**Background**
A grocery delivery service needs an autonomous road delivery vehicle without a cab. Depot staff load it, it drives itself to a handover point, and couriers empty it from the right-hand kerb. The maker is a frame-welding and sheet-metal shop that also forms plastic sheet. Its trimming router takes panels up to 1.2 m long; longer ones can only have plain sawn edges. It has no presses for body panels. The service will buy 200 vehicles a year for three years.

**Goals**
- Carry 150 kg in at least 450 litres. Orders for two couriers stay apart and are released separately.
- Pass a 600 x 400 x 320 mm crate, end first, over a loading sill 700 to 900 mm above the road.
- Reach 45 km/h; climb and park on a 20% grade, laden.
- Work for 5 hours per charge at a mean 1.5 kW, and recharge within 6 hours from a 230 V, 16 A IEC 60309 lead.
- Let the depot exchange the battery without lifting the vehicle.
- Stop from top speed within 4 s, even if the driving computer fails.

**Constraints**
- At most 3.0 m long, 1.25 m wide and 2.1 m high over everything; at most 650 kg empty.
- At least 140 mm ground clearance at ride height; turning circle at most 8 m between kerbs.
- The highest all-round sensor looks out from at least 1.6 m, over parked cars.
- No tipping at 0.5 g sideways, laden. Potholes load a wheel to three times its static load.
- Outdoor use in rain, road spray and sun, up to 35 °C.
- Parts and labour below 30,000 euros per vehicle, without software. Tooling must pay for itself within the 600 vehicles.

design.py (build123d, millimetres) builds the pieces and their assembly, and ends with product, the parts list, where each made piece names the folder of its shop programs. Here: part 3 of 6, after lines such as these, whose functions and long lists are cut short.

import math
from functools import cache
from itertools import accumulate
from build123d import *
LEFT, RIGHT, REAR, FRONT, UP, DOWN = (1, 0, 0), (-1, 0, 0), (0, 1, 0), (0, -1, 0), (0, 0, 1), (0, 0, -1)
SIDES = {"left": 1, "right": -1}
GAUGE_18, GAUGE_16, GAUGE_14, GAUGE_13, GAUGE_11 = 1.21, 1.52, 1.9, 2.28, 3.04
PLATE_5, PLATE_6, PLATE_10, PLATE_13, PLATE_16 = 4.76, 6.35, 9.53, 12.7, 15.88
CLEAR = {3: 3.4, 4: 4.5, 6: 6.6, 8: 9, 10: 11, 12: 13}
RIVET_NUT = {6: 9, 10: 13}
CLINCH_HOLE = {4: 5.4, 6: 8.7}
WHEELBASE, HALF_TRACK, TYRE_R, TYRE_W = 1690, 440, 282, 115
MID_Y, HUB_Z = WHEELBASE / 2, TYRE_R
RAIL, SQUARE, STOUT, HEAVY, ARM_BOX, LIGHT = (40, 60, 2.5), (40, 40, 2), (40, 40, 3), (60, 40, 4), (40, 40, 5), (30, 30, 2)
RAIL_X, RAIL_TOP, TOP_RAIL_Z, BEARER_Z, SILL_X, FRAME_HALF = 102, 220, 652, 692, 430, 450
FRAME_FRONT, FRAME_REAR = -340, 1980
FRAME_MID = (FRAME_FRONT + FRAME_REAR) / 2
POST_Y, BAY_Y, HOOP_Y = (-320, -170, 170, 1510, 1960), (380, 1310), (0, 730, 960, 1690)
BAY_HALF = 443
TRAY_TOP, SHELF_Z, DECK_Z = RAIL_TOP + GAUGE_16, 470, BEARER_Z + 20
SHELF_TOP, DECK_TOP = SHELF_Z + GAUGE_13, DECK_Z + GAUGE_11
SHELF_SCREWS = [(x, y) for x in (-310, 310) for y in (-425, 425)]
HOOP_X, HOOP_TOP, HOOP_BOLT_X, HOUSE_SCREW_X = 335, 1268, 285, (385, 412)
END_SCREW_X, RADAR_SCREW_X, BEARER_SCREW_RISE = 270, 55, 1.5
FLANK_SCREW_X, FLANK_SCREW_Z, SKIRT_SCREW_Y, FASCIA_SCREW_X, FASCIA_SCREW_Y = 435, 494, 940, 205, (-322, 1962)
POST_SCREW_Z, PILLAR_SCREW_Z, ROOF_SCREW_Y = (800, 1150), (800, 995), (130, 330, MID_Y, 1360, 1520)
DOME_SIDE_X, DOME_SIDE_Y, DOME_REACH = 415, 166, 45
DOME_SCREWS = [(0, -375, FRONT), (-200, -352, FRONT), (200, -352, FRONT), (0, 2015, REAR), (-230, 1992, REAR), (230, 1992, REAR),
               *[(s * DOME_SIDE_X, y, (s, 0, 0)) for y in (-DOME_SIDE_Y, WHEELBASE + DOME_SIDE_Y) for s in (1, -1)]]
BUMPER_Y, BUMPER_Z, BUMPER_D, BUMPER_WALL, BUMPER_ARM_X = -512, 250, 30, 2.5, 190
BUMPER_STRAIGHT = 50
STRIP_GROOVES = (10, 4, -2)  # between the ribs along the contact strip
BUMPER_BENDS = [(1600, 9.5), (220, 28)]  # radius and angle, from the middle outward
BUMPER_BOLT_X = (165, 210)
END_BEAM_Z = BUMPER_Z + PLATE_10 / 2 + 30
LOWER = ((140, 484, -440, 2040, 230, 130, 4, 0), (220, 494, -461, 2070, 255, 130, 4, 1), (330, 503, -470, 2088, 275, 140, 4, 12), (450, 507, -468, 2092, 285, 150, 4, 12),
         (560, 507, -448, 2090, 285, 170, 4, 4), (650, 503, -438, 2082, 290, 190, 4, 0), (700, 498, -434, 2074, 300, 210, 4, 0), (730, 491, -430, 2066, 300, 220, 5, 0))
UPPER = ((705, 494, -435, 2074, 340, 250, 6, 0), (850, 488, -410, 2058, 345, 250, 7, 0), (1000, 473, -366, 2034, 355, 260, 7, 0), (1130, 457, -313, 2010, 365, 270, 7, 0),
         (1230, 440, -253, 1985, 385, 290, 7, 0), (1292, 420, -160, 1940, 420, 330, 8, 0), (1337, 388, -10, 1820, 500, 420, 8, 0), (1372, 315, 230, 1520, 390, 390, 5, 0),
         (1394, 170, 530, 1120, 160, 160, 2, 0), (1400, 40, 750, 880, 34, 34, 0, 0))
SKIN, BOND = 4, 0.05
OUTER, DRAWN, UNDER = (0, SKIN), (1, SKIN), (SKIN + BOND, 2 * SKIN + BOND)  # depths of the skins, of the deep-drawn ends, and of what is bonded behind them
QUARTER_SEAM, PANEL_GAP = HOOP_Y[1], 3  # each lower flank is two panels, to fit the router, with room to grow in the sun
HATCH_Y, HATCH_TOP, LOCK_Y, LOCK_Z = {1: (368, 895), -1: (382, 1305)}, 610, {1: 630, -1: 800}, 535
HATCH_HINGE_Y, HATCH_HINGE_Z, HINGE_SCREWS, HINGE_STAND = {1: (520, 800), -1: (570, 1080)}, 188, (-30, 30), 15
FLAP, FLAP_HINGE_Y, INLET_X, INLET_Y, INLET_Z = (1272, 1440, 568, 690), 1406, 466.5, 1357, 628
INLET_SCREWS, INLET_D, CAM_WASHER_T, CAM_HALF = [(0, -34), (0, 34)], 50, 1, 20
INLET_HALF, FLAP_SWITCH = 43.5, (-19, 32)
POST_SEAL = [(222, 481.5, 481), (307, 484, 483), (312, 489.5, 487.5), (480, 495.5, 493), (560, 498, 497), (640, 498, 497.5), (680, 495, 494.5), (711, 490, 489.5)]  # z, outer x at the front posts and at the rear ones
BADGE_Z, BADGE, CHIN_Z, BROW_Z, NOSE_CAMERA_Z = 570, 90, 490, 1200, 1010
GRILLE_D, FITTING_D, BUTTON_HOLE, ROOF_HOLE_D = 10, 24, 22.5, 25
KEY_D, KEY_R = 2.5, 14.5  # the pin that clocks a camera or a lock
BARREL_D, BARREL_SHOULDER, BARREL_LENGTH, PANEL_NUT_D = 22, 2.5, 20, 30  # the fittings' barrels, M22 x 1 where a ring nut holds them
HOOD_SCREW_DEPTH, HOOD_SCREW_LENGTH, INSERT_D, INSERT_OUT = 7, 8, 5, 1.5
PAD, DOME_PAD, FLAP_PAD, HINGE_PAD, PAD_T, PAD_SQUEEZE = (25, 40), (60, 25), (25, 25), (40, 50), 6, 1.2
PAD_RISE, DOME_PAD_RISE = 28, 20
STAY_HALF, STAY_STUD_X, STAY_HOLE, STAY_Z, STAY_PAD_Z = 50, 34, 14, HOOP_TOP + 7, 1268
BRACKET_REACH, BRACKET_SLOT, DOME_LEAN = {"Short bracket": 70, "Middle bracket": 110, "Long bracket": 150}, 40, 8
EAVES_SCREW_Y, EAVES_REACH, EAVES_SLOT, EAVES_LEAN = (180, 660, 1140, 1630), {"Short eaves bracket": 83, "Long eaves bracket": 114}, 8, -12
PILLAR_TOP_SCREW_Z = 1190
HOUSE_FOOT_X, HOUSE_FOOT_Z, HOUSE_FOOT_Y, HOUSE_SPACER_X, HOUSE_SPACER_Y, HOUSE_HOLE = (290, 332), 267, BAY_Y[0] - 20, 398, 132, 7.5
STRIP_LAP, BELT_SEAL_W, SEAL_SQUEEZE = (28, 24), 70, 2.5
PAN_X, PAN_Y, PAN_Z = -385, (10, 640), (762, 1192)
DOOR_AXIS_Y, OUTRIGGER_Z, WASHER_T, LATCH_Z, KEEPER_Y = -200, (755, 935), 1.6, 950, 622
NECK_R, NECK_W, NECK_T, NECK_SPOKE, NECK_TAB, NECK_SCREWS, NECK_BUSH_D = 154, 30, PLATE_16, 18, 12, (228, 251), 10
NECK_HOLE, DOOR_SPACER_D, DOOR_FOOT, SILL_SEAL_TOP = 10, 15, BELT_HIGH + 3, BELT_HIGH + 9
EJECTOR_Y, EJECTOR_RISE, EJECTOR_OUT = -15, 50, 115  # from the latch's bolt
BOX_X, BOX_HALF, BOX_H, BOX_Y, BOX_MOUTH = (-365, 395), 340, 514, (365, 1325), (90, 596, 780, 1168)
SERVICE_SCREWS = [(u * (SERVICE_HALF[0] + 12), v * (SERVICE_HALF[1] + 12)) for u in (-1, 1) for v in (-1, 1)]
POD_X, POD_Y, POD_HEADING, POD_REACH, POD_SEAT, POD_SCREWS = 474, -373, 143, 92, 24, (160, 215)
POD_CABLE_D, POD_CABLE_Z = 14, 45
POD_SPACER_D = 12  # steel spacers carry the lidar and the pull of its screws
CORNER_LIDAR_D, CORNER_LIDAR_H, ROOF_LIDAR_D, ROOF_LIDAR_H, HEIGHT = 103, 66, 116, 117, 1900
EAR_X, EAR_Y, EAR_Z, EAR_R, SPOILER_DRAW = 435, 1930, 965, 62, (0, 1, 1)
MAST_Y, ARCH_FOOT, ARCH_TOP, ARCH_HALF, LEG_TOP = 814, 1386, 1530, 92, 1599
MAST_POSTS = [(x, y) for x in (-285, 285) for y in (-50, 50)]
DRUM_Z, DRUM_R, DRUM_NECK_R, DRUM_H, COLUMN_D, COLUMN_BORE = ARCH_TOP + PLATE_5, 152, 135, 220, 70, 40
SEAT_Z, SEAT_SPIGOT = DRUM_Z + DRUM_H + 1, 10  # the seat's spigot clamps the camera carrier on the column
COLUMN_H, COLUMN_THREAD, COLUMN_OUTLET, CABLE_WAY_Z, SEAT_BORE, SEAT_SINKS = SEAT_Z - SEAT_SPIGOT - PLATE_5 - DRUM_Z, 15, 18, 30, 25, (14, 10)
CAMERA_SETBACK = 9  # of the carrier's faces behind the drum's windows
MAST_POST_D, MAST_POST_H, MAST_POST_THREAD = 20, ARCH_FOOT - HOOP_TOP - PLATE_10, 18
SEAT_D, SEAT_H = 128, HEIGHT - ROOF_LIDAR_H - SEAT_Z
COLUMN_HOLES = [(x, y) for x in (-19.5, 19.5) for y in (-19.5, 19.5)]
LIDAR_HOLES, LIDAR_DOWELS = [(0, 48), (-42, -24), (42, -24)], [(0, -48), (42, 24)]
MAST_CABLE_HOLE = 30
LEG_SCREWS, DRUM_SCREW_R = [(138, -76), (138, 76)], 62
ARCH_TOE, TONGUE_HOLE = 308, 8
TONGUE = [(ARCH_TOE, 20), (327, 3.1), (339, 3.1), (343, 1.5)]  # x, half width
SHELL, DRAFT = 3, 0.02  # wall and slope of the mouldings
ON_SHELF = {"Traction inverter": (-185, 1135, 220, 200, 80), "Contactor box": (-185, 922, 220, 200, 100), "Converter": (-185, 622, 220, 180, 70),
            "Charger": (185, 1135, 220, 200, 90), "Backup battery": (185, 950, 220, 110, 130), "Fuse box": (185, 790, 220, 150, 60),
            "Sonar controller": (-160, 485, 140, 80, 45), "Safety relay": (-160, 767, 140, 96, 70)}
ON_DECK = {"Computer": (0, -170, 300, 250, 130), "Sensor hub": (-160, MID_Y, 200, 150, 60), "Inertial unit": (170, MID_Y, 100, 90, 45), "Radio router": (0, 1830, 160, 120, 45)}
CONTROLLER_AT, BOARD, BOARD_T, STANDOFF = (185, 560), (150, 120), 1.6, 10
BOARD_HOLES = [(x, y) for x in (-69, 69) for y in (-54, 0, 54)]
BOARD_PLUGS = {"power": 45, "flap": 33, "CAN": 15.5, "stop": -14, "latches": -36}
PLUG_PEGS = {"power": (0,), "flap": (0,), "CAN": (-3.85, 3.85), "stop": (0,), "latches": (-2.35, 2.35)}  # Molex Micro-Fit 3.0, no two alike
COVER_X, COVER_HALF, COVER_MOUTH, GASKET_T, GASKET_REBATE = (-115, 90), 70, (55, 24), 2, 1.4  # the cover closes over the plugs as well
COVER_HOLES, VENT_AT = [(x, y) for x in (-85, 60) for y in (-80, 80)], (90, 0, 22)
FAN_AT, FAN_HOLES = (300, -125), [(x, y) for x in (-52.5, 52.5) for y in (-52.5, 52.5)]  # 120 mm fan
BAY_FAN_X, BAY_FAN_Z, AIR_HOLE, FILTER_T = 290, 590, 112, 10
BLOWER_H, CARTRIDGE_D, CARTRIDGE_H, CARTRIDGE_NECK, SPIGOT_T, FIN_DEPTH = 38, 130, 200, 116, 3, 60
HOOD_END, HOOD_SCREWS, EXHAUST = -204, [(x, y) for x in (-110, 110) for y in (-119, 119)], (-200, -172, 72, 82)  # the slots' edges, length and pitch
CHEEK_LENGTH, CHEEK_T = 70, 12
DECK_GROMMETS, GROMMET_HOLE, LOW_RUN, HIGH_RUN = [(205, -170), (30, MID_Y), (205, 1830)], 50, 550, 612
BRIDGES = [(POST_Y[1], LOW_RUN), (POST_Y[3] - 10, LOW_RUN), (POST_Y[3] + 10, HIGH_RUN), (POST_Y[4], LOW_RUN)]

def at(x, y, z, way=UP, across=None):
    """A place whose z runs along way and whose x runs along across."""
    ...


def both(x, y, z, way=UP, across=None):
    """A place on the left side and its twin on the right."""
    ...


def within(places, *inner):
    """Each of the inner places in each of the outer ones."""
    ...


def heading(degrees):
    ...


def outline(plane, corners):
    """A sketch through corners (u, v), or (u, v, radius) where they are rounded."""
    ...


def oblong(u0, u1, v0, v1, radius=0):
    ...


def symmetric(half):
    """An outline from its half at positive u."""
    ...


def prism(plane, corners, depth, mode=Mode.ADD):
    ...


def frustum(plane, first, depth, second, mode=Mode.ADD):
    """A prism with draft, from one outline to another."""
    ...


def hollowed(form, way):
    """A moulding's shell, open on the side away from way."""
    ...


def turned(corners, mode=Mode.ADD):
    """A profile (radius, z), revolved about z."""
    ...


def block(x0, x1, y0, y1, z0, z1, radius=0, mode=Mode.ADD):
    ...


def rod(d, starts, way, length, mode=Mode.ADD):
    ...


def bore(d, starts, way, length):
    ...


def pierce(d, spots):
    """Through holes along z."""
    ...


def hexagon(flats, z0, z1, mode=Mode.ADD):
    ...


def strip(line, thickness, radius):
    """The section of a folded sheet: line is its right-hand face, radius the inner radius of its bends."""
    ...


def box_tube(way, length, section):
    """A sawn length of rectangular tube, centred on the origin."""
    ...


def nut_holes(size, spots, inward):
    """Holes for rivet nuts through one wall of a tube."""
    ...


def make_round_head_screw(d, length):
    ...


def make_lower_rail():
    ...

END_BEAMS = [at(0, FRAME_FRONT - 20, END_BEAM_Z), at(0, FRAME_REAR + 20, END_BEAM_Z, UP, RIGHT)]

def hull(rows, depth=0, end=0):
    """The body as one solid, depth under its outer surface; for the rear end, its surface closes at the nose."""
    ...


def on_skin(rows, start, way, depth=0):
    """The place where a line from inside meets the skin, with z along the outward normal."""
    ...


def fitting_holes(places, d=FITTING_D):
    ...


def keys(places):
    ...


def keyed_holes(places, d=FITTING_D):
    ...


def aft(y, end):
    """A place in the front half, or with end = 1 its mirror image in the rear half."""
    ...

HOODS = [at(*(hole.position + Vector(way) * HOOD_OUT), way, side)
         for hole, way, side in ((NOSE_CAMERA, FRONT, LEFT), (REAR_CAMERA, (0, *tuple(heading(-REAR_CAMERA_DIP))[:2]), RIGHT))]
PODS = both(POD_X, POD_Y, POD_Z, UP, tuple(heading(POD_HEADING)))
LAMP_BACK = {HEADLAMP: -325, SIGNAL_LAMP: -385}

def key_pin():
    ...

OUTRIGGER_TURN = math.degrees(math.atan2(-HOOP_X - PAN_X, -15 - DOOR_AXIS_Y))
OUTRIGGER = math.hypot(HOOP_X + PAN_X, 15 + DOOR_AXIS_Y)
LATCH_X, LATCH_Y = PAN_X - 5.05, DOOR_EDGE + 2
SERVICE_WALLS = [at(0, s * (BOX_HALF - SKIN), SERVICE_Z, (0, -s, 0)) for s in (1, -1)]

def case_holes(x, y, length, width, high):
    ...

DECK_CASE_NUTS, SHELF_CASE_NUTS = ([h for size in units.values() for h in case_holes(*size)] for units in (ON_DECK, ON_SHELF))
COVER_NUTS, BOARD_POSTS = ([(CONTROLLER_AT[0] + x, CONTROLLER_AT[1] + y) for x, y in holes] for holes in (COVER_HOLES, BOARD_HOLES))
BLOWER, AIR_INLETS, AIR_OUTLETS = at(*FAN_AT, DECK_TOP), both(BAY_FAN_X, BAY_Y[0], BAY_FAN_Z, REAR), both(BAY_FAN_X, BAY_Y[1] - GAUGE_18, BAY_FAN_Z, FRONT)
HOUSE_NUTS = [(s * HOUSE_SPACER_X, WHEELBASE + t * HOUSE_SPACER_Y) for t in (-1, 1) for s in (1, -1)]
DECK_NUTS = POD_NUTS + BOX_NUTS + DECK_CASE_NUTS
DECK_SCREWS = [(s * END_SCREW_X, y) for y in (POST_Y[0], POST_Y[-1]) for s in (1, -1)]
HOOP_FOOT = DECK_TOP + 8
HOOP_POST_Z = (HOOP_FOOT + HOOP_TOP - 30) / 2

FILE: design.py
def make_hoop_post(latch=False):
    with BuildPart() as post:
        box_tube(UP, HOOP_TOP - 30 - HOOP_FOOT, LIGHT)
        nut_holes(6, [(0, 15, z - HOOP_POST_Z) for z in ((*PILLAR_SCREW_Z, PILLAR_TOP_SCREW_Z) if latch else POST_SCREW_Z)], FRONT)
        for s in (1, -1) if latch else ():
            nut_holes(6, [(15 * s, 0, LATCH_Z + z - HOOP_POST_Z) for z in (-26, 26)], (-s, 0, 0))
    return post.part


def make_hinge_post():
    with BuildPart() as post:
        Box(*LIGHT[:2], HOOP_TOP - 30 - HOOP_FOOT)
    return post.part


def make_cant_rail():
    with BuildPart() as rail:
        box_tube(REAR, WHEELBASE + 30, LIGHT)
        nut_holes(6, [(15, y - MID_Y, 0) for y in EAVES_SCREW_Y], RIGHT)
    return rail.part


def make_roof_bow():
    with BuildPart() as bow:
        box_tube(LEFT, 2 * HOOP_X - 30, LIGHT)
        bore(6, (0, 0, -15), UP, 5)  # vent
        nut_holes(6, [(s * STAY_STUD_X, 0, 15) for s in (1, -1)], DOWN)
    return bow.part


def make_ridge_rail():
    with BuildPart() as rail:
        box_tube(REAR, WHEELBASE + 30, LIGHT)
        nut_holes(6, [(15, y - MID_Y, 0) for y in ROOF_SCREW_Y], RIGHT)
    return rail.part


def make_outrigger():
    with BuildPart() as outrigger:
        mitre = 15 * math.tan(math.radians(OUTRIGGER_TURN))
        prism(Plane.XY.offset(-15), [(-15, -14), (15, -14), (15, OUTRIGGER + mitre), (-15, OUTRIGGER - mitre)], 30)
        pierce(8.1, [(0, 0)])
    return outrigger.part


def make_mast_plate():
    with BuildPart() as plate:
        block(-26, 26, HOOP_Y[1] - 10 - MAST_Y, HOOP_Y[2] + 10 - MAST_Y, 0, PLATE_10, 5)
        pierce(CLEAR[8], [(0, y) for _, y in MAST_POSTS[:2]])
        pierce(MAST_CABLE_HOLE, [(0, 0)])
    return plate.part


# ---------------------------------------------------------------- brackets, hinges and locks of the skins

def bracket_angle(reach, pad, rise, lean=0):
    """The foot lies on the frame; the pad's middle is rise above the origin."""
    slope, width, above = math.tan(math.radians(lean)), pad[0] + 1, pad[1] / 2 + 2
    prism(Plane.XZ.offset(-width / 2), strip([(-reach - 10, 0), (rise * slope, 0), (-above * slope, rise + above)], GAUGE_11, 4), width)


def make_bracket(reach, slot=BRACKET_SLOT, lean=0):
    with BuildPart() as bracket:
        bracket_angle(reach, PAD, PAD_RISE, lean)
        with BuildSketch(), Locations((slot / 2 - reach, 0)):
            SlotCenterToCenter(slot, CLEAR[6])
        extrude(amount=GAUGE_11, mode=Mode.SUBTRACT)
    return bracket.part


def make_eaves_bracket(kind):
    return make_bracket(EAVES_REACH[kind], EAVES_SLOT, EAVES_LEAN)


def make_dome_bracket():
    with BuildPart() as bracket:
        bracket_angle(DOME_REACH, DOME_PAD, DOME_PAD_RISE, DOME_LEAN)
        with BuildSketch(), Locations((-DOME_REACH, 0)):
            SlotCenterToCenter(6, CLEAR[6])
        extrude(amount=GAUGE_11, mode=Mode.SUBTRACT)
    return bracket.part


def stay_pad(end):
    """The place of the pad behind the top of the nose, or with end = 1 of the tail."""
    return on_skin(UPPER, (0, aft(0, end), STAY_PAD_Z), REAR if end else FRONT, SKIN) * Pos(0, 0, PAD_SQUEEZE - PAD_T)


STAYS = [at(0, 0, STAY_Z, UP, FRONT), at(0, WHEELBASE, STAY_Z, UP, REAR)]
STAY_STUDS = [at(x, y, HOOP_TOP) for y in (0, WHEELBASE) for x in (STAY_STUD_X, -STAY_STUD_X)]


def make_stay(end):
    """Ties the top of the nose or tail to two studs on the roof bow."""
    pad = Plane(STAYS[end].inverse() * stay_pad(end))
    under, along = pad.origin - pad.z_dir * GAUGE_13, Vector(REAR).cross(pad.z_dir)
    knee, tip = under - along * (under.Z / along.Z), under + along * 18
    with BuildPart() as stay:
        prism(Plane.XZ.offset(-STAY_HALF), strip([(-14, 0), (knee.X, 0), (tip.X, tip.Z)], GAUGE_13, 3), 2 * STAY_HALF)
        block(-30, 20, -19, 19, 0, GAUGE_13, 4, Mode.SUBTRACT)
        pierce(STAY_HOLE, [(0, s * STAY_STUD_X) for s in (1, -1)])
    return stay.part


def make_stay_stud():
    with BuildPart() as stud:
        hexagon(10, 0, 4)
        turned([(0, -10), (3, -10), (3, 0), (4, 0), (4, 12.3), (5, 13.5), (3, 18), (0, 18)])
    return stud.part


def make_stay_grommet():
    r = STAY_HOLE / 2
    with BuildPart() as grommet:
        turned([(4, -3), (r + 1.5, -3), (r + 1.5, 0), (r, 0), (r, GAUGE_13), (r + 3, GAUGE_13), (r + 3, GAUGE_13 + 3), (4, GAUGE_13 + 3)])
    return grommet.part


def make_pad(width, height):
    with BuildPart() as pad:
        block(-width / 2, width / 2, -height / 2, height / 2, 0, PAD_T)
    return pad.part


def bracket_site(panel, rows, layer, screw, face, way, kinds=BRACKET_REACH, lean=0, rise=PAD_RISE):
    """A bracket on the frame's face, turned about its screw until it meets the skin squarely: kind, panel, place of the screw, of the bracket and of its pad."""
    start, way = Vector(screw) + Vector(face) * rise, Vector(way)
    for _ in range(3):
        normal = Plane(on_skin(rows, tuple(start), tuple(way), layer[1])).z_dir
        way = (normal - Vector(face) * normal.dot(Vector(face))).normalized()
    reach = (on_skin(rows, tuple(start), tuple(way), layer[1]).position - start).length - PAD_T + PAD_SQUEEZE
    foot = at(*(Vector(screw) + way * reach), face, way)
    kind = next(name for name, most in kinds.items() if reach < most)
    return kind, panel, at(*screw, face), foot, foot * Pos(0, 0, rise) * Rot(0, 90 - lean, 90)


def dome_sites():
    """The slotted brackets of nose and tail are screwed to the deck from above, within reach of the service openings."""
    sites = [bracket_site("Nose" if y < 0 else "Tail", UPPER, OUTER, (x, y, DECK_TOP), UP, way, {"Dome bracket": math.inf}, DOME_LEAN, DOME_PAD_RISE) for x, y, way in DOME_SCREWS]
    return [(kind, panel, foot * Pos(-DOME_REACH, 0), foot, pad) for kind, panel, _, foot, pad in sites]


def pillar_top_site(y, t):
    """The bracket lies on its inner face and reaches round the latch post, so that its pad is clear of the screen's pocket."""
    kind, panel, head, foot, pad = bracket_site("Pillar", UPPER, OUTER, (-HOOP_X, y + (15 + GAUGE_11) * t, PILLAR_TOP_SCREW_Z), (0, -t, 0), RIGHT)
    return kind, panel, head * at(0, 0, GAUGE_11, DOWN), foot, pad


def bracket_sites():
    sites = []
    for side, s in SIDES.items():
        out, fore, back = (s, 0, 0), f"{side.title()} front quarter", f"{side.title()} rear quarter"
        for y, panels in ((0, ("Front fascia", fore)), (QUARTER_SEAM, (fore, back)), (WHEELBASE, (back, "Rear fascia"))):
            sites += [(panel, LOWER, OUTER, (s * FLANK_SCREW_X, y + 20 * t, BEARER_Z + BEARER_SCREW_RISE), (0, t, 0), out) for panel, t in zip(panels, (-1, 1))]
        sites += [(panel, LOWER, OUTER, (s * SILL_X, y + 20 * t, FLANK_SCREW_Z), (0, t, 0), out) for panel, y, t in zip((fore, back), BAY_Y, (-1, 1))]
        for panel, layer, y, way in zip(("Lamp panel", "Rear fascia"), (UNDER, OUTER), FASCIA_SCREW_Y, (FRONT, REAR)):
            sites.append((panel, LOWER, layer, (s * (RAIL_X - 20), y, TOP_RAIL_Z), (-s, 0, 0), way))
        for panel, beam, way in zip(("Front valance", "Rear valance"), END_BEAMS, (FRONT, REAR)):
            sites.append((panel, LOWER, UNDER, (s * FASCIA_SCREW_X, beam.position.Y, END_BEAM_Z + 30), UP, way))
    sites.append(("Fixed skirt", LOWER, UNDER, (SILL_X, SKIRT_SCREW_Y, RAIL_TOP), UP, LEFT))
    for k, y in enumerate(HOOP_Y):
        t, middle = 1 if k % 2 else -1, k in (1, 2)
        sites += [("Left flank", UPPER, OUTER, (HOOP_X, y + 15 * t, z), (0, t, 0), LEFT) for z in POST_SCREW_Z[:1 + middle]]
        sites += [("Pillar", UPPER, OUTER, (-HOOP_X, y + 15 * t, z), (0, t, 0), RIGHT) for z in PILLAR_SCREW_Z] * middle
    sites += [("Roof", UPPER, OUTER, (15, y, HOOP_TOP + 15), LEFT, UP) for y in ROOF_SCREW_Y]
    sites += [("Roof", UPPER, OUTER, (15 - HOOP_X, y, HOOP_TOP - 15), LEFT, UP, EAVES_REACH, EAVES_LEAN) for y in EAVES_SCREW_Y]
    pillar_top = [pillar_top_site(y, t) for y, t in zip(HOOP_Y[1:3], (1, -1))]
    return dome_sites() + sorted([bracket_site(*site) for site in sites] + pillar_top, key=lambda site: site[0])


def make_hinge_base():
    with BuildPart() as base:
        block(-HINGE_STAND, 4 - HINGE_STAND, -40, 40, -6, 22)
        for y in (-20, 14.1):
            block(-HINGE_STAND, 0, y, y + 5.9, -6, 6)
            rod(12, (0, y, 0), REAR, 5.9)
        rod(6, (0, -20, 0), REAR, 40)
        bore(CLEAR[6], [(-HINGE_STAND, y, 12) for y in HINGE_SCREWS], LEFT, 4)
    return base.part


def make_hinge_leaf(width, height):
    with BuildPart() as leaf:
        block(4, 9, -14, 14, -3, height)
        block(6.5, 9, -width / 2, width / 2, 0, height)
        rod(12, (0, -14, 0), REAR, 28)
        bore(6.05, (0, -14, 0), REAR, 28)
    return leaf.part


HINGES = [at(s * (SILL_X + 20 + HINGE_STAND), y, HATCH_HINGE_Z, UP, (s, 0, 0)) for s in (1, -1) for y in HATCH_HINGE_Y[s]]
LEAVES = within(HINGES, Rot(0, 3, 0))
FLAP_HINGE = at(INLET_X + HINGE_STAND, FLAP_HINGE_Y, INLET_Z, FRONT, LEFT)
INLET, EARTH_STUD = at(INLET_X, INLET_Y, INLET_Z, LEFT), at(INLET_X, FLAP_HINGE_Y - 12, INLET_Z, RIGHT)


def make_lock_body():
    with BuildPart() as body:
        turned([(7, -22), (11, -22), (11, 0.3), (16, 0.3), (16, 1.5), (13, 3), (7, 3)])
        key_pin()
    return body.part


def make_lock_plug():
    with BuildPart() as plug:
        rod(13.9, (0, 0, 2.5), DOWN, 25)
        block(-4, 4, -4, 4, -25.4, -22.5)
        block(-1, 1, -4, 4, -5, 3, mode=Mode.SUBTRACT)
        bore(4, (0, 0, -25.4), UP, 10)
    return plug.part


def make_lock_cam():
    with BuildPart() as cam:
        reach = HATCH_TOP - LOCK_Z
        block(-10, 10, -10, reach + 16, -25.5, -22.5)
        block(-CAM_HALF, CAM_HALF, reach + 4, reach + 16, -25.5, -14)
        block(-4.05, 4.05, -4.05, 4.05, -26, -22, mode=Mode.SUBTRACT)
    return cam.part


def make_cam_buffer():
    """Rides up behind the flank's edge and draws the hatch shut against its seals."""
    with BuildPart() as buffer:
        prism(Plane.XZ.offset(LOCK_Z - HATCH_TOP - 16), symmetric([(CAM_HALF, -14), (CAM_HALF, -12), (3, -5.2)]), 10)
    return buffer.part


def make_inlet_bracket():
    with BuildPart() as bracket:
        foot, row = BAY_Y[1] - 20 - GAUGE_11 - INLET_Y, EARTH_STUD.position.Y - INLET_Y
        prism(Plane.XY.offset(-INLET_HALF), strip([(SILL_X - 14 - INLET_X, foot), (0, foot), (0, FLAP_HINGE_Y + 6 - INLET_Y)], GAUGE_11, 3.2), 2 * INLET_HALF)
        bore(INLET_D + 0.5, (0, 0, 0), RIGHT, GAUGE_11)
        bore(CLINCH_HOLE[4], [(0, y, z) for y, z in INLET_SCREWS], RIGHT, GAUGE_11)
        bore(CLINCH_HOLE[6], [(0, row, z) for z in HINGE_SCREWS], RIGHT, GAUGE_11)
        bore(6, (0, row, 0), RIGHT, GAUGE_11)  # earth stud
        bore(8.4, (0, *FLAP_SWITCH), RIGHT, GAUGE_11)
    return bracket.part


def make_charging_inlet():
    """IEC 60309-2, 16 A, two poles and earth at 6 h: shroud 43.5 x 37 with its key, pins 5 and 7 on a 17.5 circle."""
    r, rim, floor = INLET_D / 2, 18, 18 - 37
    with BuildPart() as inlet:
        block(-10, 10, -41, 41, 0, 4, 6)
        turned([(0, -40), (r - 4, -40), (r, -26), (r, 4), (23.5, 4), (23.5, rim), (0, rim)])
        rod(6, (0, -23.5, 4), UP, rim - 4)
        bore(43.5, (0, 0, floor), UP, 37)
        for d, angle, length in ((5, 30, 34), (5, 150, 34), (7, 270, 36)):
            rod(d, tuple(heading(angle) * 17.5 / 2 + Vector(0, 0, floor)), UP, length)
        pierce(CLEAR[4], INLET_SCREWS)
    return inlet.part


def make_flap_switch():
    """A reed contact that the magnet on the shut flap closes; the flap cannot shut over a plug."""
    with BuildPart() as switch:
        hexagon(10, 0, 18)
        rod(8, (0, 0, 0), DOWN, 12)
    return switch.part


def make_earth_stud():
    with BuildPart() as stud:
        rod(6, (0, 0, 0), UP, 16)
    return stud.part


def make_earth_lug():
    with BuildPart() as lug:
        block(-6, 6, -6, 16, 0, 1, 5)
        rod(5.5, (0, 12, 0), UP, 12)
        pierce(6.4, [(0, 0)])
    return lug.part


# ---------------------------------------------------------------- bumper

def bumper_line(extra=0):
    with BuildLine() as half:
        (big, first), (small, second) = BUMPER_BENDS
        middle = CenterArc((0, big), big, -90 - first, 2 * first)
        grip = Line(middle @ 1, middle @ 1 + (middle % 1) * BUMPER_STRAIGHT)
        knee = JernArc(grip @ 1, grip % 1, small, second)
        tail = Line(knee @ 1, knee @ 1 + (knee % 1) * (BUMPER_STRAIGHT + extra))
        mirror([grip, knee, tail], Plane.YZ)
    return half.wire(), Plane(tail @ 1, x_dir=Vector(UP).cross(tail % 1), z_dir=tail % 1)


def make_bumper_bar():
    path, end = bumper_line()
    with BuildPart() as bar:
        with BuildSketch(end):
            Circle(BUMPER_D / 2)
            Circle(BUMPER_D / 2 - BUMPER_WALL, mode=Mode.SUBTRACT)
        sweep(path=path)
    return bar.part

def make_contact_strip():
    r = BUMPER_D / 2
    with BuildPart() as edge:
        path, end = bumper_line(5)
        half = [(18, 22, 4), *[(u + du, 22 - dv) for u in STRIP_GROOVES for du, dv in ((1.5, 0), (0, 1.2), (-1.5, 0))], (-25, 22, 20)]
        sweep(outline(end, half + [(c[0], -c[1], *c[2:]) for c in half[::-1]]), path)
        path, end = bumper_line(1)
        with BuildSketch(end):
            Circle(r)
            Polygon(*oblong(0, 20, 1 - r, r - 1), align=None)
        sweep(path=path, mode=Mode.SUBTRACT)
    return edge.part


def make_bumper_arm():
    big, root = BUMPER_BENDS[0][0], FRAME_FRONT - 20 - BUMPER_Y
    with BuildPart() as arm:
        prism(Plane.XY.offset(-PLATE_10 / 2), [(BUMPER_ARM_X + c[0], *c[1:]) for c in symmetric([(30, 0), (40, root + 18, 6)])], PLATE_10)
        rod(2 * big - BUMPER_D, (0, big, -10), UP, 20, Mode.INTERSECT)
        pierce(CLEAR[10], [(x, root) for x in BUMPER_BOLT_X])
    return arm.part


# ---------------------------------------------------------------- sensor pods and mast

CORNER_LIDAR_HOLES = [(0, -30), (0, 30)]


def make_pod_arm():
    with BuildPart() as arm:
        rod(146, (0, 0, 0), DOWN, PLATE_5)
        u, v, _ = (PODS[0].inverse() * Pos(*DECK_SCREWS[0])).position  # the foot reaches over the frame's end bearer
        end = POD_SCREWS[1] + 15
        prism(Plane.XY.offset(-PLATE_5), [(0, -25), (end, -25, 6), (end, v + 15, 20), (u - 15, v + 15, 10), (POD_REACH + 18, 25, 20), (0, 25)], PLATE_5)
        pierce(CLEAR[6], [*CORNER_LIDAR_HOLES, *[(x, 0) for x in POD_SCREWS], (u, v)])
    return arm.part


def pod_form(w):
    seat, top = CORNER_LIDAR_D / 2 + 0.5 + w, POD_SEAT + 62 - w
    with BuildPart() as form:
        turned([(0, 0), (74 - w, 0), (73.7 - w, 12 - w, 3.5 - w), (69 - w, 13 - w), (68 - w, 27 - w, 5 - w), (0, 27 - w)])
        frustum(Plane.XY, oblong(30, POD_REACH - w, w - 30, 30 - w, 9 - w), top, oblong(30, POD_REACH - 2 - w, w - 28, 28 - w, 9 - w))
        turned([(0, POD_SEAT - w), (seat, POD_SEAT - w), (seat + 100 * DRAFT, POD_SEAT + 100), (0, POD_SEAT + 100)], Mode.SUBTRACT)
    return form.part


def make_pod_base(drilled=True):
    with BuildPart() as base:
        add(pod_form(0))
        add(pod_form(SHELL), mode=Mode.SUBTRACT)
        with Locations(*[(x, y, POD_SEAT / 2) for x, y in CORNER_LIDAR_HOLES]):
            Cone(POD_SPACER_D / 2 + 2.6, POD_SPACER_D / 2 + 2.9, POD_SEAT)
            Cone(POD_SPACER_D / 2 + 0.4, POD_SPACER_D / 2 + 0.1, POD_SEAT, mode=Mode.SUBTRACT)
        if drilled:
            bore(POD_CABLE_D, (0, 0, POD_CABLE_Z), LEFT, POD_REACH)
    return base.part


def make_pod_cap():
    with BuildPart() as cap:
        turned([(30, 0), (62.8, 0, 3), (63, 11), (60, 11), (59.8, SHELL, 1), (30, SHELL)])
    return cap.part


def make_pod_lid():
    with BuildPart() as lid:
        turned([(0, 9), (8, 9), (57, 5.2, 2), (57.8, -2), (59.8, -2), (59.9, 0), (62, 0), (60, 8, 5), (8, 12), (0, 12)])
    return lid.part


def make_lidar_base(d, high, holes, dowels=()):
    with BuildPart() as base:
        turned([(0, 0), (d / 2, 0, 1), (d / 2, high), (0, high)])
        bore(6, [(x, y, 0) for x, y in holes], UP, 9)
        for (x, y), fit in zip(dowels, (4.05, 4.25)):
            bore(fit, (x, y, 0), UP, 6)
    return base.part


def make_disc(d, high, edge):
    with BuildPart() as disc:
        turned([(0, 0), (d / 2, 0), (d / 2, high, edge), (0, high)])
    return disc.part


def ear_form(s):
    root, tip = s * 250, s * (EAR_X + EAR_R)
    with BuildPart() as form:
        half = [(root, EAR_R + 4), (tip, EAR_R - 1, EAR_R - 3)]
        prism(Plane.XZ.offset(-EAR_Y - 80), [(c[0], EAR_Z + t * c[1], *c[2:]) for t in (1, -1) for c in half[::t]], 100)
        prism(Plane.XY, [(root, EAR_Y - 4), (2 * root, EAR_Y + 1), (2 * root, EAR_Y + 59), (root, EAR_Y + 64)], HEIGHT, Mode.INTERSECT)
        fillet([e for f in form.faces() if abs(f.normal_at().Y) > 0.9 for e in f.edges() if abs(e.center().X - root) > 1], 22)
    return form.part


EAR_CAMERAS = both(EAR_X + 15, EAR_Y, EAR_Z, (DRAFT, -1, 0))


def make_ear(s, drilled=True):
    with BuildPart() as ear:
        add(hollowed(ear_form(s), (s, 0, 0)))
        if drilled:
            keyed_holes([EAR_CAMERAS[s < 0]])
        add(hull(UPPER, DRAWN[0] - BOND), mode=Mode.SUBTRACT)
    return ear.part


SPOILER_TILT = Rot(45, 0, 0)


def spoiler_form():
    with BuildPart() as form:
        prism(Plane.YZ.offset(-320), [(1690, 1290), (1790, 1346, 60), (2008, 1346, 20), (2019, 1300, 20), (1869, 1111)], 640)
        prism(Plane(at(0, 1900, 1080, (0, -1, 1))), symmetric([(304, -10), (288, 300)]), 400, Mode.INTERSECT)
        fillet([e for f in form.faces() if abs(f.normal_at().X) > 0.9 for e in f.edges().sort_by(Axis((0, 0, 0), SPOILER_DRAW))[1:]], 14)
    return form.part


def make_spoiler():
    """It lies as it is moulded, with its line of draw along z."""
    with BuildPart() as spoiler:
        add(SPOILER_TILT * hollowed(spoiler_form(), SPOILER_DRAW))
        add(SPOILER_TILT * hull(UPPER, DRAWN[0] - BOND, 1), mode=Mode.SUBTRACT)
    return spoiler.part


BROW = at(0, -293, BROW_Z, FRONT)
HOOD_CAMERAS = [HOODS[0], BROW, HOODS[1]]


def hood_screw(camera):
    """The place of the set screw that holds a camera in its hood."""
    return camera * at(BARREL_D / 2 + HOOD_SCREW_LENGTH, 0, -HOOD_SCREW_DEPTH, LEFT)


def camera_socket(camera):
    """The bore, the key hole and the seat of the set screw's insert in a hood."""
    front, inward, screw = tuple(camera.position), -Plane(camera).z_dir, Plane(hood_screw(camera))
    bore(FITTING_D + 0.4, front, inward, BARREL_SHOULDER + 0.5)
    bore(BARREL_D + 0.5, front, inward, 70)
    fitting_holes(keys([camera]), KEY_D)
    bore(CLEAR[4], tuple(screw.origin), -screw.z_dir, 12)
    bore(INSERT_D, tuple(screw.origin + screw.z_dir * (INSERT_OUT - HOOD_SCREW_LENGTH)), screw.z_dir, 25)


def make_brow_hood():
    with BuildPart() as hood:
        prism(Plane(BROW).offset(-70), symmetric([(38, -38, 6), (0, 62, 21)]), 70)
        camera_socket(BROW)
        add(hull(UPPER, DRAWN[0] - BOND), mode=Mode.SUBTRACT)
    return hood.part


def make_camera_hood(end):
    """Aims the nose's camera level, or with end = 1 the tail's down at the road."""
    with BuildPart() as hood:
        frustum(Plane(HOODS[end]), symmetric([(28, -19, 5), (15, 21, 18)]), -50, symmetric([(47, -21, 5), (20, 31, 28)]))
        camera_socket(HOODS[end])
        add(hull(UPPER, DRAWN[0] - BOND, end), mode=Mode.SUBTRACT)
    return hood.part


def make_reflector():
    with BuildPart() as lamp:
        block(-24, 24, -4, 4, 0, 3, 3)
    return lamp.part


def make_mast_post():
    with BuildPart() as post:
        rod(MAST_POST_D, (0, 0, 0), UP, MAST_POST_H)
        chamfer(post.edges().filter_by(GeomType.CIRCLE), 0.5)
        for z, s in ((0, 1), (MAST_POST_H, -1)):
            end = z + MAST_POST_THREAD * s
            turned([(0, z), (4, z), (4, end), (3.4, end), (3.4, end + 5 * s), (0, end + 7 * s)], Mode.SUBTRACT)
    return post.part


LEG_KNEE, LEG_ANKLE = 150, 242


def make_mast_arch():
    with BuildPart() as bridge:
        line = symmetric([(TONGUE[-1][0], ARCH_FOOT - ARCH_TOP), (LEG_ANKLE, ARCH_FOOT - ARCH_TOP), (LEG_KNEE, 0)])[::-1]
        prism(Plane.XZ.offset(-ARCH_HALF), strip(line, PLATE_5, 6.5), 2 * ARCH_HALF)
        toe = [(ARCH_TOE, ARCH_HALF), *TONGUE]
        prism(Plane.XY.offset(ARCH_FOOT - ARCH_TOP), symmetric(toe + [(x, -y) for x, y in toe[::-1]]), DRUM_Z - ARCH_FOOT, Mode.INTERSECT)
        pierce(CLEAR[8], MAST_POSTS)
        pierce(MAST_CABLE_HOLE, [(x, 0) for x, _ in MAST_POSTS[::2]])
        pierce(CLEAR[6], COLUMN_HOLES)
        pierce(CLEAR[6], [tuple(heading(a) * DRUM_SCREW_R)[:2] for a in range(0, 360, 90)])
        pierce(4, [(s * x, y) for s in (1, -1) for x, y in LEG_SCREWS])
    return bridge.part


def leg_form(w):
    """The left leg of the mast as a solid, w under its surface; z = 0 is the arch's top."""
    with BuildPart() as form:
        top, low = LEG_TOP - ARCH_TOP, 1340 - ARCH_TOP
        prism(Plane.XZ.offset(-130), [(60, low), (337 - w, low), (335 - w, 1405 - ARCH_TOP - w / 3, 40 - w), (195 - w / 2, top - w, 50 - w), (60, top - w)], 260)
        prism(Plane.YZ, symmetric([(125 - w, low), (99 - w, top)]), 400, Mode.INTERSECT)
        fillet([e for f in form.faces() if abs(f.normal_at().Y) > 0.9 for e in f.edges() if e.center().X > 61 and e.center().Z > low + 1], 12 - w)
    return form.part


LEG_CABLE_WAY = at(312, 0, -95, LEFT)
TONGUE_SEAT = at(335, 0, ARCH_FOOT + PLATE_5 / 2 - ARCH_TOP, LEFT)


def screw_wells(w):
    with BuildPart() as wells, Locations(*[(x, y, PLATE_5 + SHELL - w) for x, y in LEG_SCREWS]):
        Cone(4.5 + w, 6 + w, LEG_TOP - DRUM_Z - SHELL + w, align=(Align.CENTER, Align.CENTER, Align.MIN))
    return wells.part


def make_leg_cover(drilled=True):
    foot, top = ARCH_FOOT - ARCH_TOP, LEG_TOP - ARCH_TOP
    with BuildPart() as cover:
        add(leg_form(0))
        add(leg_form(SHELL), mode=Mode.SUBTRACT)
        prism(Plane.XZ.offset(-130), [(0, 0), (LEG_KNEE, 0), (LEG_ANKLE, foot - 1), (300, foot - 13), (340, foot - 25), (340, -250), (0, -250)], 260, Mode.SUBTRACT)
        turned([(0, -1), (DRUM_NECK_R + 2, -1), (DRUM_NECK_R + 0.5, top + 1), (0, top + 1)], Mode.SUBTRACT)
        add(screw_wells(SHELL))
        add(screw_wells(0), mode=Mode.SUBTRACT)
        pierce(CLEAR[4], LEG_SCREWS)
        if drilled:
            fitting_holes([LEG_CABLE_WAY])
            fitting_holes([TONGUE_SEAT], TONGUE_HOLE)
    return cover.part


SIDE_POD_TOP, ANTENNA_X = 1478 - ARCH_TOP, 345
ANTENNA = at(ANTENNA_X, 0, SIDE_POD_TOP, (DRAFT, 0, 1))
SIDE_CAMERA = at(388, 0, 1412 - ARCH_TOP, LEFT)


def side_pod_form(w):
    low = 1290 - ARCH_TOP
    with BuildPart() as form:
        root, tip = (symmetric([(125 + g, low - g), (78 + g, SIDE_POD_TOP + g)]) for g in ((ANTENNA_X - x) * DRAFT - w for x in (250, 420)))
        frustum(Plane.YZ.offset(250), root, 170, tip)
        split(bisect_by=Plane(at(396 - w, 0, SIDE_POD_TOP, (11, 0, 1))), keep=Keep.BOTTOM)
        fillet(form.faces().sort_by(Axis.X)[-1].edges().filter_by(Axis.Y, reverse=True), 14 - w)
        floor, rim = (symmetric([(66 + g, -50 - g, 8 + g), (48 + g, 48 + g, 8 + g)]) for g in (w, w + 2))
        frustum(Plane(SIDE_CAMERA).offset(-w), floor, 40, rim, Mode.SUBTRACT)
    return form.part


def make_side_pod(drilled=True):
    with BuildPart() as pod:
        add(side_pod_form(0))
        add(side_pod_form(SHELL), mode=Mode.SUBTRACT)
        prism(Plane.XZ.offset(-130), [(x, z - ARCH_TOP) for x, z in ((240, 1366), (335, 1363), (375, 1344), (420, 1302), (420, 1280), (240, 1280))], 260, Mode.SUBTRACT)
        add(leg_form(0), mode=Mode.SUBTRACT)
        if drilled:
            keyed_holes([SIDE_CAMERA])
            fitting_holes([ANTENNA])
    return pod.part


def make_mast_column():
    with BuildPart() as column:
        turned(oblong(COLUMN_BORE / 2, COLUMN_D / 2, 0, COLUMN_H))
        for z, way in ((0, UP), (COLUMN_H, DOWN)):
            bore(6, [(x, y, z) for x, y in COLUMN_HOLES], way, COLUMN_THREAD)
            bore(5, [(x, y, z) for x, y in COLUMN_HOLES], way, COLUMN_THREAD + 4)
        bore(COLUMN_OUTLET, (0, 0, CABLE_WAY_Z), LEFT, COLUMN_D)
    return column.part


def make_lidar_seat():
    with BuildPart() as seat:
        rod(SEAT_D, (0, 0, 0), UP, SEAT_H)
        rod(COLUMN_D, (0, 0, 0), DOWN, SEAT_SPIGOT)
        pierce(SEAT_BORE, [(0, 0)])
        pierce(CLEAR[6], COLUMN_HOLES + LIDAR_HOLES)
        bore(11, [(x, y, SEAT_H) for x, y in COLUMN_HOLES], DOWN, SEAT_SINKS[0])
        bore(11, [(x, y, 0) for x, y in LIDAR_HOLES], UP, SEAT_SINKS[1])
        bore(4, [(x, y, SEAT_H) for x, y in LIDAR_DOWELS], DOWN, SEAT_H)
    return seat.part


MAIN_WINDOW, SIDE_WINDOW = (at(*(heading(a) * r + Vector(0, 0, 128)), tuple(heading(a))) for a, r in ((45, 132), (135, 139)))
DRUM_CAMERAS = [MAIN_WINDOW * Pos(u, v) for u, v in ((-26, 20), (26, 20), (0, -26))] + [SIDE_WINDOW]
DRUM_CABLE_WAY = at(*(heading(135) * DRUM_NECK_R + Vector(0, 0, CABLE_WAY_Z)), tuple(heading(135)))
DRUM_NUTS = [at(*(heading(a) * DRUM_SCREW_R), DOWN) for a in (45, 135)]


def drum_form(w):
    """Half of the drum as a solid, w under its surface."""
    step, fall = LEG_TOP + 1 - DRUM_Z, 2.5
    with BuildPart() as form:
        turned([(0, w), (DRUM_NECK_R - w, w, 10 - w), (DRUM_NECK_R - w, step + w), (DRUM_R - w, step + 5 + w, 6 - w), (DRUM_R - w, DRUM_H - w, 20 - w), (0, DRUM_H - w)])
        prism(Plane.YZ.offset(-200), [(0.2, w), (200, w + fall), (200, DRUM_H - w - fall), (0.2, DRUM_H - w)], 400, Mode.INTERSECT)
        for window, u, v in ((MAIN_WINDOW, 46 + w / 3, 50 + w), (SIDE_WINDOW, 33 + w / 3, 44 + w)):
            frustum(Plane(window).offset(-w), oblong(-u, u, -v, v, 10), 25, oblong(-u - 30, u + 30, -v - 5, v + 5, 10), Mode.SUBTRACT)
    return form.part


def make_drum_half(drilled=True):
    with BuildPart() as half:
        add(drum_form(0))
        add(drum_form(SHELL), mode=Mode.SUBTRACT)
        pierce(COLUMN_D + 1, [(0, 0)])
        if drilled:
            fitting_holes([*DRUM_CAMERAS, DRUM_CABLE_WAY])
            fitting_holes(DRUM_NUTS, RIVET_NUT[6])
    return half.part


MAST = at(0, MAST_Y, ARCH_TOP)
LEGS = [MAST, MAST * Rot(0, 0, 180)]
DRUM_HALVES = [at(0, MAST_Y, DRUM_Z) * Rot(0, 0, a) for a in (-135, 45)]
HEAD, HEAD_CAMERAS = at(0, MAST_Y, DRUM_Z + COLUMN_H), within(DRUM_HALVES, *within(DRUM_CAMERAS, Pos(0, 0, -CAMERA_SETBACK)))
CARRIER_CAMERAS = within([HEAD.inverse()], *HEAD_CAMERAS)


def make_camera_carrier():
    """Holds the eight driving cameras in one metal stack with the roof lidar; the drum only covers them."""
    with BuildPart() as carrier:
        for plane, half, lowest in ((Plane.YZ, 52, CARRIER_CAMERAS[4]), (Plane.XZ, 36, CARRIER_CAMERAS[6])):
            x, y, z = lowest.position
            reach = math.hypot(x, y) - PLATE_5
            prism(plane.offset(-half), strip([(-reach, z - 25), (-reach, 0), (reach, 0), (reach, z - 25)], PLATE_5, 6.5), 2 * half)
        pierce(SEAT_BORE, [(0, 0)])
        pierce(CLEAR[6], COLUMN_HOLES)
        pierce(13, LIDAR_HOLES)  # the lidar's screws pass through
        keyed_holes(CARRIER_CAMERAS)
    return carrier.part


# ---------------------------------------------------------------- electrics

def make_shelf():
    with BuildPart() as shelf:
        prism(Plane.XZ.offset(-BAY_HALF + 5), strip([(-340, 30), (-340, 0), (340, 0), (340, 30)], GAUGE_13, 2.5), 2 * BAY_HALF - 10)
        pierce(CLEAR[6], SHELF_SCREWS)
        pierce(CLINCH_HOLE[6], [(x, y - MID_Y) for x, y in SHELF_CASE_NUTS + COVER_NUTS])
        pierce(4.2, [(x, y - MID_Y) for x, y in BOARD_POSTS])
    return shelf.part


def make_case(name, fins=0):
    """A bought electrical unit on two feet, with its sockets toward +x and fins of that depth."""
    _, _, length, width, high = {**ON_SHELF, **ON_DECK}[name]
    with BuildPart() as case:
        block(-length / 2, length / 2, -width / 2, width / 2, 0, high, 8)
        block(-length / 2 - 20, length / 2 + 20, -width / 2, width / 2, 0, 4, 6)
        for k in range(int(width // 14) - 1 if fins else 0):
            block(-length / 2, length / 2, 12 + 14 * k - width / 2, 22 + 14 * k - width / 2, high - fins, high, mode=Mode.SUBTRACT)
        block(length / 2, length / 2 + 12, 28 - width / 2, width / 2 - 28, 16, 40)
        pierce(CLEAR[6], case_holes(0, 0, length, width, high))
    return case.part


def make_computer():
    with BuildPart() as computer:
        add(make_case("Computer", FIN_DEPTH))
        bore(4, [(x, y, ON_DECK["Computer"][4]) for x, y in HOOD_SCREWS], DOWN, 10)
    return computer.part


def make_air_hood():
    """Lies on the computer's fins, and turns their air down to the slots in the deck."""
    _, _, length, width, high = ON_DECK["Computer"]
    with BuildPart() as hood:
        prism(Plane.XZ.offset(-width / 2 - CHEEK_T), strip([(HOOD_END, 1), (HOOD_END, high), (length / 2, high)], GAUGE_16, 2), width + 2 * CHEEK_T)
        pierce(CLEAR[4], HOOD_SCREWS)
    return hood.part


def make_hood_cheek():
    """Closes one side of the shaft between the hood and the computer."""
    with BuildPart() as cheek:
        block(HOOD_END, HOOD_END + CHEEK_LENGTH, -CHEEK_T / 2, CHEEK_T / 2, 0, ON_DECK["Computer"][4])
    return cheek.part


def case_place(name):
    x, y, *_ = {**ON_SHELF, **ON_DECK}[name]
    return [at(x, y, SHELF_TOP if name in ON_SHELF else DECK_TOP, UP, RIGHT if x > 0 else LEFT)]


def make_controller_board():
    with BuildPart() as board:
        block(-BOARD[0] / 2, BOARD[0] / 2, -BOARD[1] / 2, BOARD[1] / 2, 0, BOARD_T)
        pierce(3.2, BOARD_HOLES)
        pierce(3, [(-70.42, BOARD_PLUGS[plug] + y) for plug, pegs in PLUG_PEGS.items() for y in pegs])
    return board.part


def cover_outline(w, lean=0):
    """The wall with the mouth leans further, where the mould's halves shut on each other."""
    return oblong(COVER_X[0] + w + lean, COVER_X[1] - w, w - COVER_HALF, COVER_HALF - w, 9 - w)


def cover_form(w):
    with BuildPart() as form:
        frustum(Plane.XY, cover_outline(w), 42 - w, cover_outline(w + 1, lean=2))
        fillet(form.edges().group_by(Axis.Z)[-1], 5 - w)
        if not w:
            frustum(Plane.XY, oblong(-97, 72, -90, 90, 6), 4, oblong(-96.8, 71.8, -89.8, 89.8, 5.8))
    return form.part


def cover_mouth(grow):
    half, high = COVER_MOUTH
    return symmetric([(half + grow, 0), (half - 2 + grow, high + grow, 5)])


def make_controller_cover(drilled=True):
    """Its two feet land on the shelf when the gasket under its walls is squeezed by 30%."""
    with BuildPart() as cover:
        add(cover_form(0))
        add(cover_form(SHELL), mode=Mode.SUBTRACT)
        frustum(Plane.XY, cover_outline(-1.3), GASKET_REBATE, cover_outline(-1.2), Mode.SUBTRACT)
        prism(Plane.YZ.offset(COVER_X[0] - 1), cover_mouth(0), 6, Mode.SUBTRACT)
        pierce(CLEAR[6], COVER_HOLES)
        if drilled:
            bore(6, VENT_AT, RIGHT, 6)
    return cover.part


def make_cover_gasket():
    with BuildPart() as gasket:
        prism(Plane.XY, cover_outline(-1), GASKET_T)
        prism(Plane.XY, cover_outline(6), GASKET_T, Mode.SUBTRACT)
    return gasket.part


def make_cable_seal():
    """The leads are laid into its slits, and the cover's mouth squeezes it shut round them; the slits are left out."""
    with BuildPart() as seal:
        prism(Plane.YZ.offset(COVER_X[0] - 3), cover_mouth(SEAL_SQUEEZE), 10)
        split(bisect_by=Plane.XY.offset(GASKET_REBATE))
    return seal.part


def make_cover_vent():
    with BuildPart() as vent:
        turned([(0, -6), (3, -6), (3, 0), (6, 0), (6, 3, 1), (0, 3)])
    return vent.part


def make_post_seal(end, notched=False):
    """Closes the power bay between a corner post and the skin; the notch is for the inlet's bracket."""
    with BuildPart() as seal:
        prism(Plane.XZ.offset(-12), [(FRAME_HALF, POST_SEAL[0][0]), *[(xs[end], z) for z, *xs in POST_SEAL], (FRAME_HALF, POST_SEAL[-1][0])], 24)
        if notched:
            block(FRAME_HALF, INLET_X, -12, 12, INLET_Z - INLET_HALF, INLET_Z + INLET_HALF, mode=Mode.SUBTRACT)
    return seal.part


def make_fan(depth):
    with BuildPart() as fan:
        block(-60, 60, -60, 60, 0, depth, 6)
        pierce(114, [(0, 0)])
        rod(44, (0, 0, 0), UP, depth - 1)
        with PolarLocations(39, 7), Locations(Location((0, 0, depth // 2), (40, 0, 0))):
            Box(40, 26, 1.5)
        pierce(CLEAR[4], FAN_HOLES)
    return fan.part


def make_filter_spigot():
    with BuildPart() as spigot:
        block(-60, 60, -60, 60, 0, SPIGOT_T, 6)
        rod(CARTRIDGE_NECK, (0, 0, 0), UP, 25)
        pierce(AIR_HOLE, [(0, 0)])
        pierce(CLEAR[4], FAN_HOLES)
    return spigot.part


def make_filter_cartridge():
    r, neck, top = CARTRIDGE_D / 2, CARTRIDGE_NECK / 2, CARTRIDGE_H
    with BuildPart() as cartridge:
        turned([(neck, 0), (neck + 4, 0), (neck + 4, 5), (neck + 5, 5), (neck + 5, 17), (neck + 4, 17), (neck + 4, 22), (r, 22), (r, 32), (r - 1, 32), (r - 1, top - 10), (r, top - 10),
                (r, top, 3), (0, top), (0, top - 6), (r - 16, top - 6), (r - 16, 34), (neck, 24)])
    return cartridge.part


def make_air_filter():
    with BuildPart() as guard:
        block(-60, 60, -60, 60, 0, FILTER_T, 6)
        bore(AIR_HOLE, (0, 0, FILTER_T), DOWN, 2)
        for y in range(-40, 40, 12):
            block(-36, 36, y, y + 8, 0, 3, mode=Mode.SUBTRACT)  # louvres before the mat
        pierce(CLEAR[4], FAN_HOLES)
    return guard.part


def make_grommet(sheet, hole=GROMMET_HOLE):
    r = hole / 2
    with BuildPart() as grommet:
        turned([(r - 4, -2, 1.5), (r + 1.5, -2), (r + 1.5, 0), (r, 0), (r, sheet), (r + 4, sheet), (r + 4, sheet + 2), (r - 4, sheet + 2, 1.5)])
    return grommet.part


def make_membrane_grommet(sheet):
    """Each lead is pushed through its membrane, which seals on it; the piercings are left out."""
    with BuildPart() as grommet:
        add(make_grommet(sheet))
        rod(GROMMET_HOLE - 2, (0, 0, 0), UP, 1)
    return grommet.part


def make_roof_grommet():
    """Its lip seals on a mast post; the membrane that seals on the cables is left out."""
    r, half = ROOF_HOLE_D / 2, SKIN / 2
    with BuildPart() as grommet:
        side = [(r - 1, half + 2), (r + 3, half + 2), (r + 3, half), (r, half)]
        turned([(MAST_POST_D / 2 - 0.4, 0), *side, *[(u, -z) for u, z in side[::-1]]])
    return grommet.part


def make_speaker():
    with BuildPart() as speaker:
        block(-76, 76, -43, 43, -5, 0, 8)
        block(-60, 60, -32, 32, -30, 0, 20)
        block(-56, 56, -28, 28, -4, 0, 18, Mode.SUBTRACT)
    return speaker.part


def make_speaker_gasket():
    with BuildPart() as gasket:
        block(-76, 76, -43, 43, 0, PAD_T, 8)
        block(-68, 68, -35, 35, 0, PAD_T, 3, Mode.SUBTRACT)
    return gasket.part


def make_radar():
    with BuildPart() as radar:
        block(-44, 44, -28, 28, 0, 24, 6)
        block(-RADAR_SCREW_X - 10, RADAR_SCREW_X + 10, -12, 12, 0, 4, 6)
        pierce(CLEAR[6], [(s * RADAR_SCREW_X, 0) for s in (1, -1)])
    return radar.part


def make_horn():
    with BuildPart() as horn:
        block(-12, 12, -18, 12, 0, 4)
        block(-12, 12, -18, -14, 0, 60)
        rod(80, (0, -14, 70), FRONT, 30)
        pierce(CLEAR[6], [(0, 0)])
    return horn.part


# Places of the door furniture: front door first; the rear door's is turned over
NECK_Z = [z + 15 + WASHER_T + NECK_T / 2 for z in OUTRIGGER_Z]


def door_pair(x, y, z):
    return [at(x, y, z), at(x, aft(y, 1), z, DOWN)]


def door_axes(dz, way=UP):
    return [at(PAN_X, aft(DOOR_AXIS_Y, end), z + dz, way) for z in OUTRIGGER_Z for end in (0, 1)]


def ejector_place(latch):
    """The centre of the pin's round tip, which bears on the flange of the door's pan."""
    touch = Plane(on_skin(UPPER, tuple((latch * Pos(0, EJECTOR_Y, EJECTOR_RISE)).position), RIGHT, UNDER[1]))
    return at(*(touch.origin - Vector(4 / touch.z_dir.X, 0, 0)), RIGHT)


NECKS = [p for z in NECK_Z for p in door_pair(PAN_X, DOOR_AXIS_Y, z)]
LATCHES = door_pair(LATCH_X, LATCH_Y, LATCH_Z)
KEEPERS = within(door_pair(PAN_X, KEEPER_Y, LATCH_Z), at(0, 0, 0, LEFT))
NECK_SPOTS, KEEPER_SPOTS = [(DOOR_AXIS_Y + y, z) for y in NECK_SCREWS for z in NECK_Z], [(KEEPER_Y, LATCH_Z + z) for z in (-14, 14)]
PAN_HOLES = {DOOR_SPACER_D + 0.5: NECK_SPOTS, CLEAR[6]: KEEPER_SPOTS}
NECK_SEATS = within(NECKS, *[at(0, y, 0, LEFT) for y in NECK_SCREWS])

HOUSE_FEET, STAYED_FEET = ([p for x in HOUSE_FOOT_X for p in both(x, t * HOUSE_FOOT_Y, HOUSE_FOOT_Z, (0, -t, 0))] for t in (1, -1))
# M6 screws into rivet nuts, or into the tapped stays of the wheel houses: their places on the frame and the thickness that they clamp
FRAME_FIXINGS = {
    "Wheel house screw, thread lock": ([p for y in (0, WHEELBASE) for x in HOUSE_SCREW_X for p in both(x, y, BEARER_Z - 20, DOWN)], GAUGE_14),
    "House foot screw, thread lock": (HOUSE_FEET + STAYED_FEET, GAUGE_14),
    "Shelf screw, thread lock": ([at(x, MID_Y + y, SHELF_Z) for x, y in SHELF_SCREWS], GAUGE_13),
    "Deck screw, thread lock": ([at(x, y, DECK_Z) for x, y in DECK_SCREWS], GAUGE_11),
    "Hinge screw, thread lock": (within(HINGES, *[at(-HINGE_STAND, y, 12, LEFT) for y in HINGE_SCREWS]), 4),
    "Latch screw, thread lock": ([at(-HOOP_X - 15, y, LATCH_Z + z, RIGHT) for y in HOOP_Y[1:3] for z in (-26, 26)], 4),
    "Beam screw, thread lock": (within(END_BEAMS, *[at(s * RADAR_SCREW_X, -20, 0, FRONT) for s in (1, -1)]) + [END_BEAMS[0] * Pos(0, 0, 30)], 4),
}


def fixings(name):
    places, clamped = FRAME_FIXINGS[name]
    return within(places, Pos(0, 0, clamped))


# ---------------------------------------------------------------- copies, joins and steps

COPIES = {}


def place(name, piece, places):
    """Copies of a piece, which are numbered in the order of their places."""
    COPIES[name] = [p * piece for p in places]
    return COPIES[name]


def every(*names):
    return [f"{name}-{k + 1}" for name in names for k in range(len(COPIES[name]))]


def some(name, *numbers):
    return [f"{name}-{k}" for k in numbers]


def shape_of(copy):
    name, _, number = copy.rpartition("-")
    return COPIES[name][int(number) - 1]


def spot(copy, x=0, y=0, z=0):
    return [round(v, 3) for v in (shape_of(copy).location * Pos(x, y, z)).position]


def axis(copy, way=UP):
    return [round(v, 6) for v in (shape_of(copy).location * Pos(way)).position - shape_of(copy).location.position]


@cache
def extent(copy):
    box = shape_of(copy).bounding_box()
    return list(zip(box.min, box.max))


def welds(copies):
    """A weld wherever two of these square-set pieces meet face to face."""
    def meet(a, b):
        lap = sorted(min(p[1], q[1]) - max(p[0], q[0]) for p, q in zip(extent(a), extent(b)))
        return lap[0] > -0.01 and lap[1] > 5
    return [[a, b, "weld"] for k, a in enumerate(copies) for b in copies[:k] if meet(a, b)]


def seated(copies, hosts, how):
    """Joins each copy to the first of the hosts that it sits in."""
    return [[c, next(h for h in hosts if all(lo < v < hi for v, (lo, hi) in zip(spot(c, z=-0.5), extent(h)))), how] for c in copies]


def paired(first, second, how):
    return [[a, b, how] for a, b in zip(first, second, strict=True)]


def put(copies, way=UP, travel=100):
    return [{"put": copies, "from": list(way), "travel": travel}]


def singly(copies, way=UP, travel=100):
    return [step for c in copies for step in put([c], way, travel)]


def led(copies, *moves):
    return [{"put": copies, "path": [list(m) for m in moves]}]


def driven(copies, travel=30, way=UP):
    """Fasteners and fittings, each brought in along its own axis."""
    ways = {}
    for c in copies:
        ways.setdefault((tuple(axis(c, way)), spot(c)[0] > 0), []).append(c)
    return [step for (way, _), alike in ways.items() for step in put(alike, way, travel)]


def group(name, first, steps):
    return [{"group": name, "steps": [{"put": first}, *steps]}]


if __name__ == "__main__":
    HERE = [Location()]
    sites = bracket_sites()
    lamps = [p for (x, z, _), y in LAMP_BACK.items() for p in both(x, y, z, FRONT)]
    posts = [at(x, y, HOOP_POST_Z, UP, LEFT if k % 2 else RIGHT) for x in (HOOP_X, -HOOP_X) for k, y in enumerate(HOOP_Y)]
    bumper_bolts = [p for x in BUMPER_BOLT_X for p in both(x, FRAME_FRONT - 20, END_BEAM_Z - 30, DOWN)]
    lidar = at(0, MAST_Y, HEIGHT - ROOF_LIDAR_H)
    button_screw, short_screw = make_round_head_screw(6, 16), make_round_head_screw(6, 12)
    dome_spots, frame_spots = ([site[2] for site in part] for part in (sites[:len(DOME_SCREWS)], sites[len(DOME_SCREWS):]))
    deck_spots = [at(x, y, DECK_Z, DOWN) for x, y in DECK_NUTS] + within(dome_spots, at(0, 0, -GAUGE_11, DOWN)) + [at(x, y, DECK_TOP) for x, y in HOUSE_NUTS]
    bridges = [at(0, y, z, FRONT) for y, z in BRIDGES]
    service_walls = within([Pos(0, y, DECK_TOP) for y in BOX_Y], *SERVICE_WALLS)
    service_spots = within(service_walls, *[Pos(u, v) for u, v in SERVICE_SCREWS])
    fan_spots, outlet_spots = ([p * Pos(u, v) for p in vents for u, v in FAN_HOLES] for vents in (AIR_INLETS, AIR_OUTLETS))
    # What each fitting's ring nut clamps: the panel's wall and its curve under the nut
    grips = {fitting: grip for grip, fittings in (
        (SKIN + 0.12, some("Camera", 1) + some("Ultrasonic sensor", 3, 4, 5, 6) + some("Side marker", 1, 2)), (SKIN, some("Touch screen", 1)),
        (SKIN - DRAWN[0] + 0.3, some("Ultrasonic sensor", 1, 2)), (SKIN - DRAWN[0] + 0.15, some("Ultrasonic sensor", 7, 8, 9)), (SKIN - DRAWN[0] + 0.22, some("Tail lamp", 1, 2)),
        (SHELL, some("Camera", 2, 3, 4, 5) + some("Antenna", 1, 2)), (PLATE_5, some("Camera", *range(6, 14)))) for fitting in fittings}

    assembly = Compound(children=[
        *place("Lower rail", make_lower_rail(), both(RAIL_X, FRAME_MID, RAIL_TOP - 30)),  # Lower rail
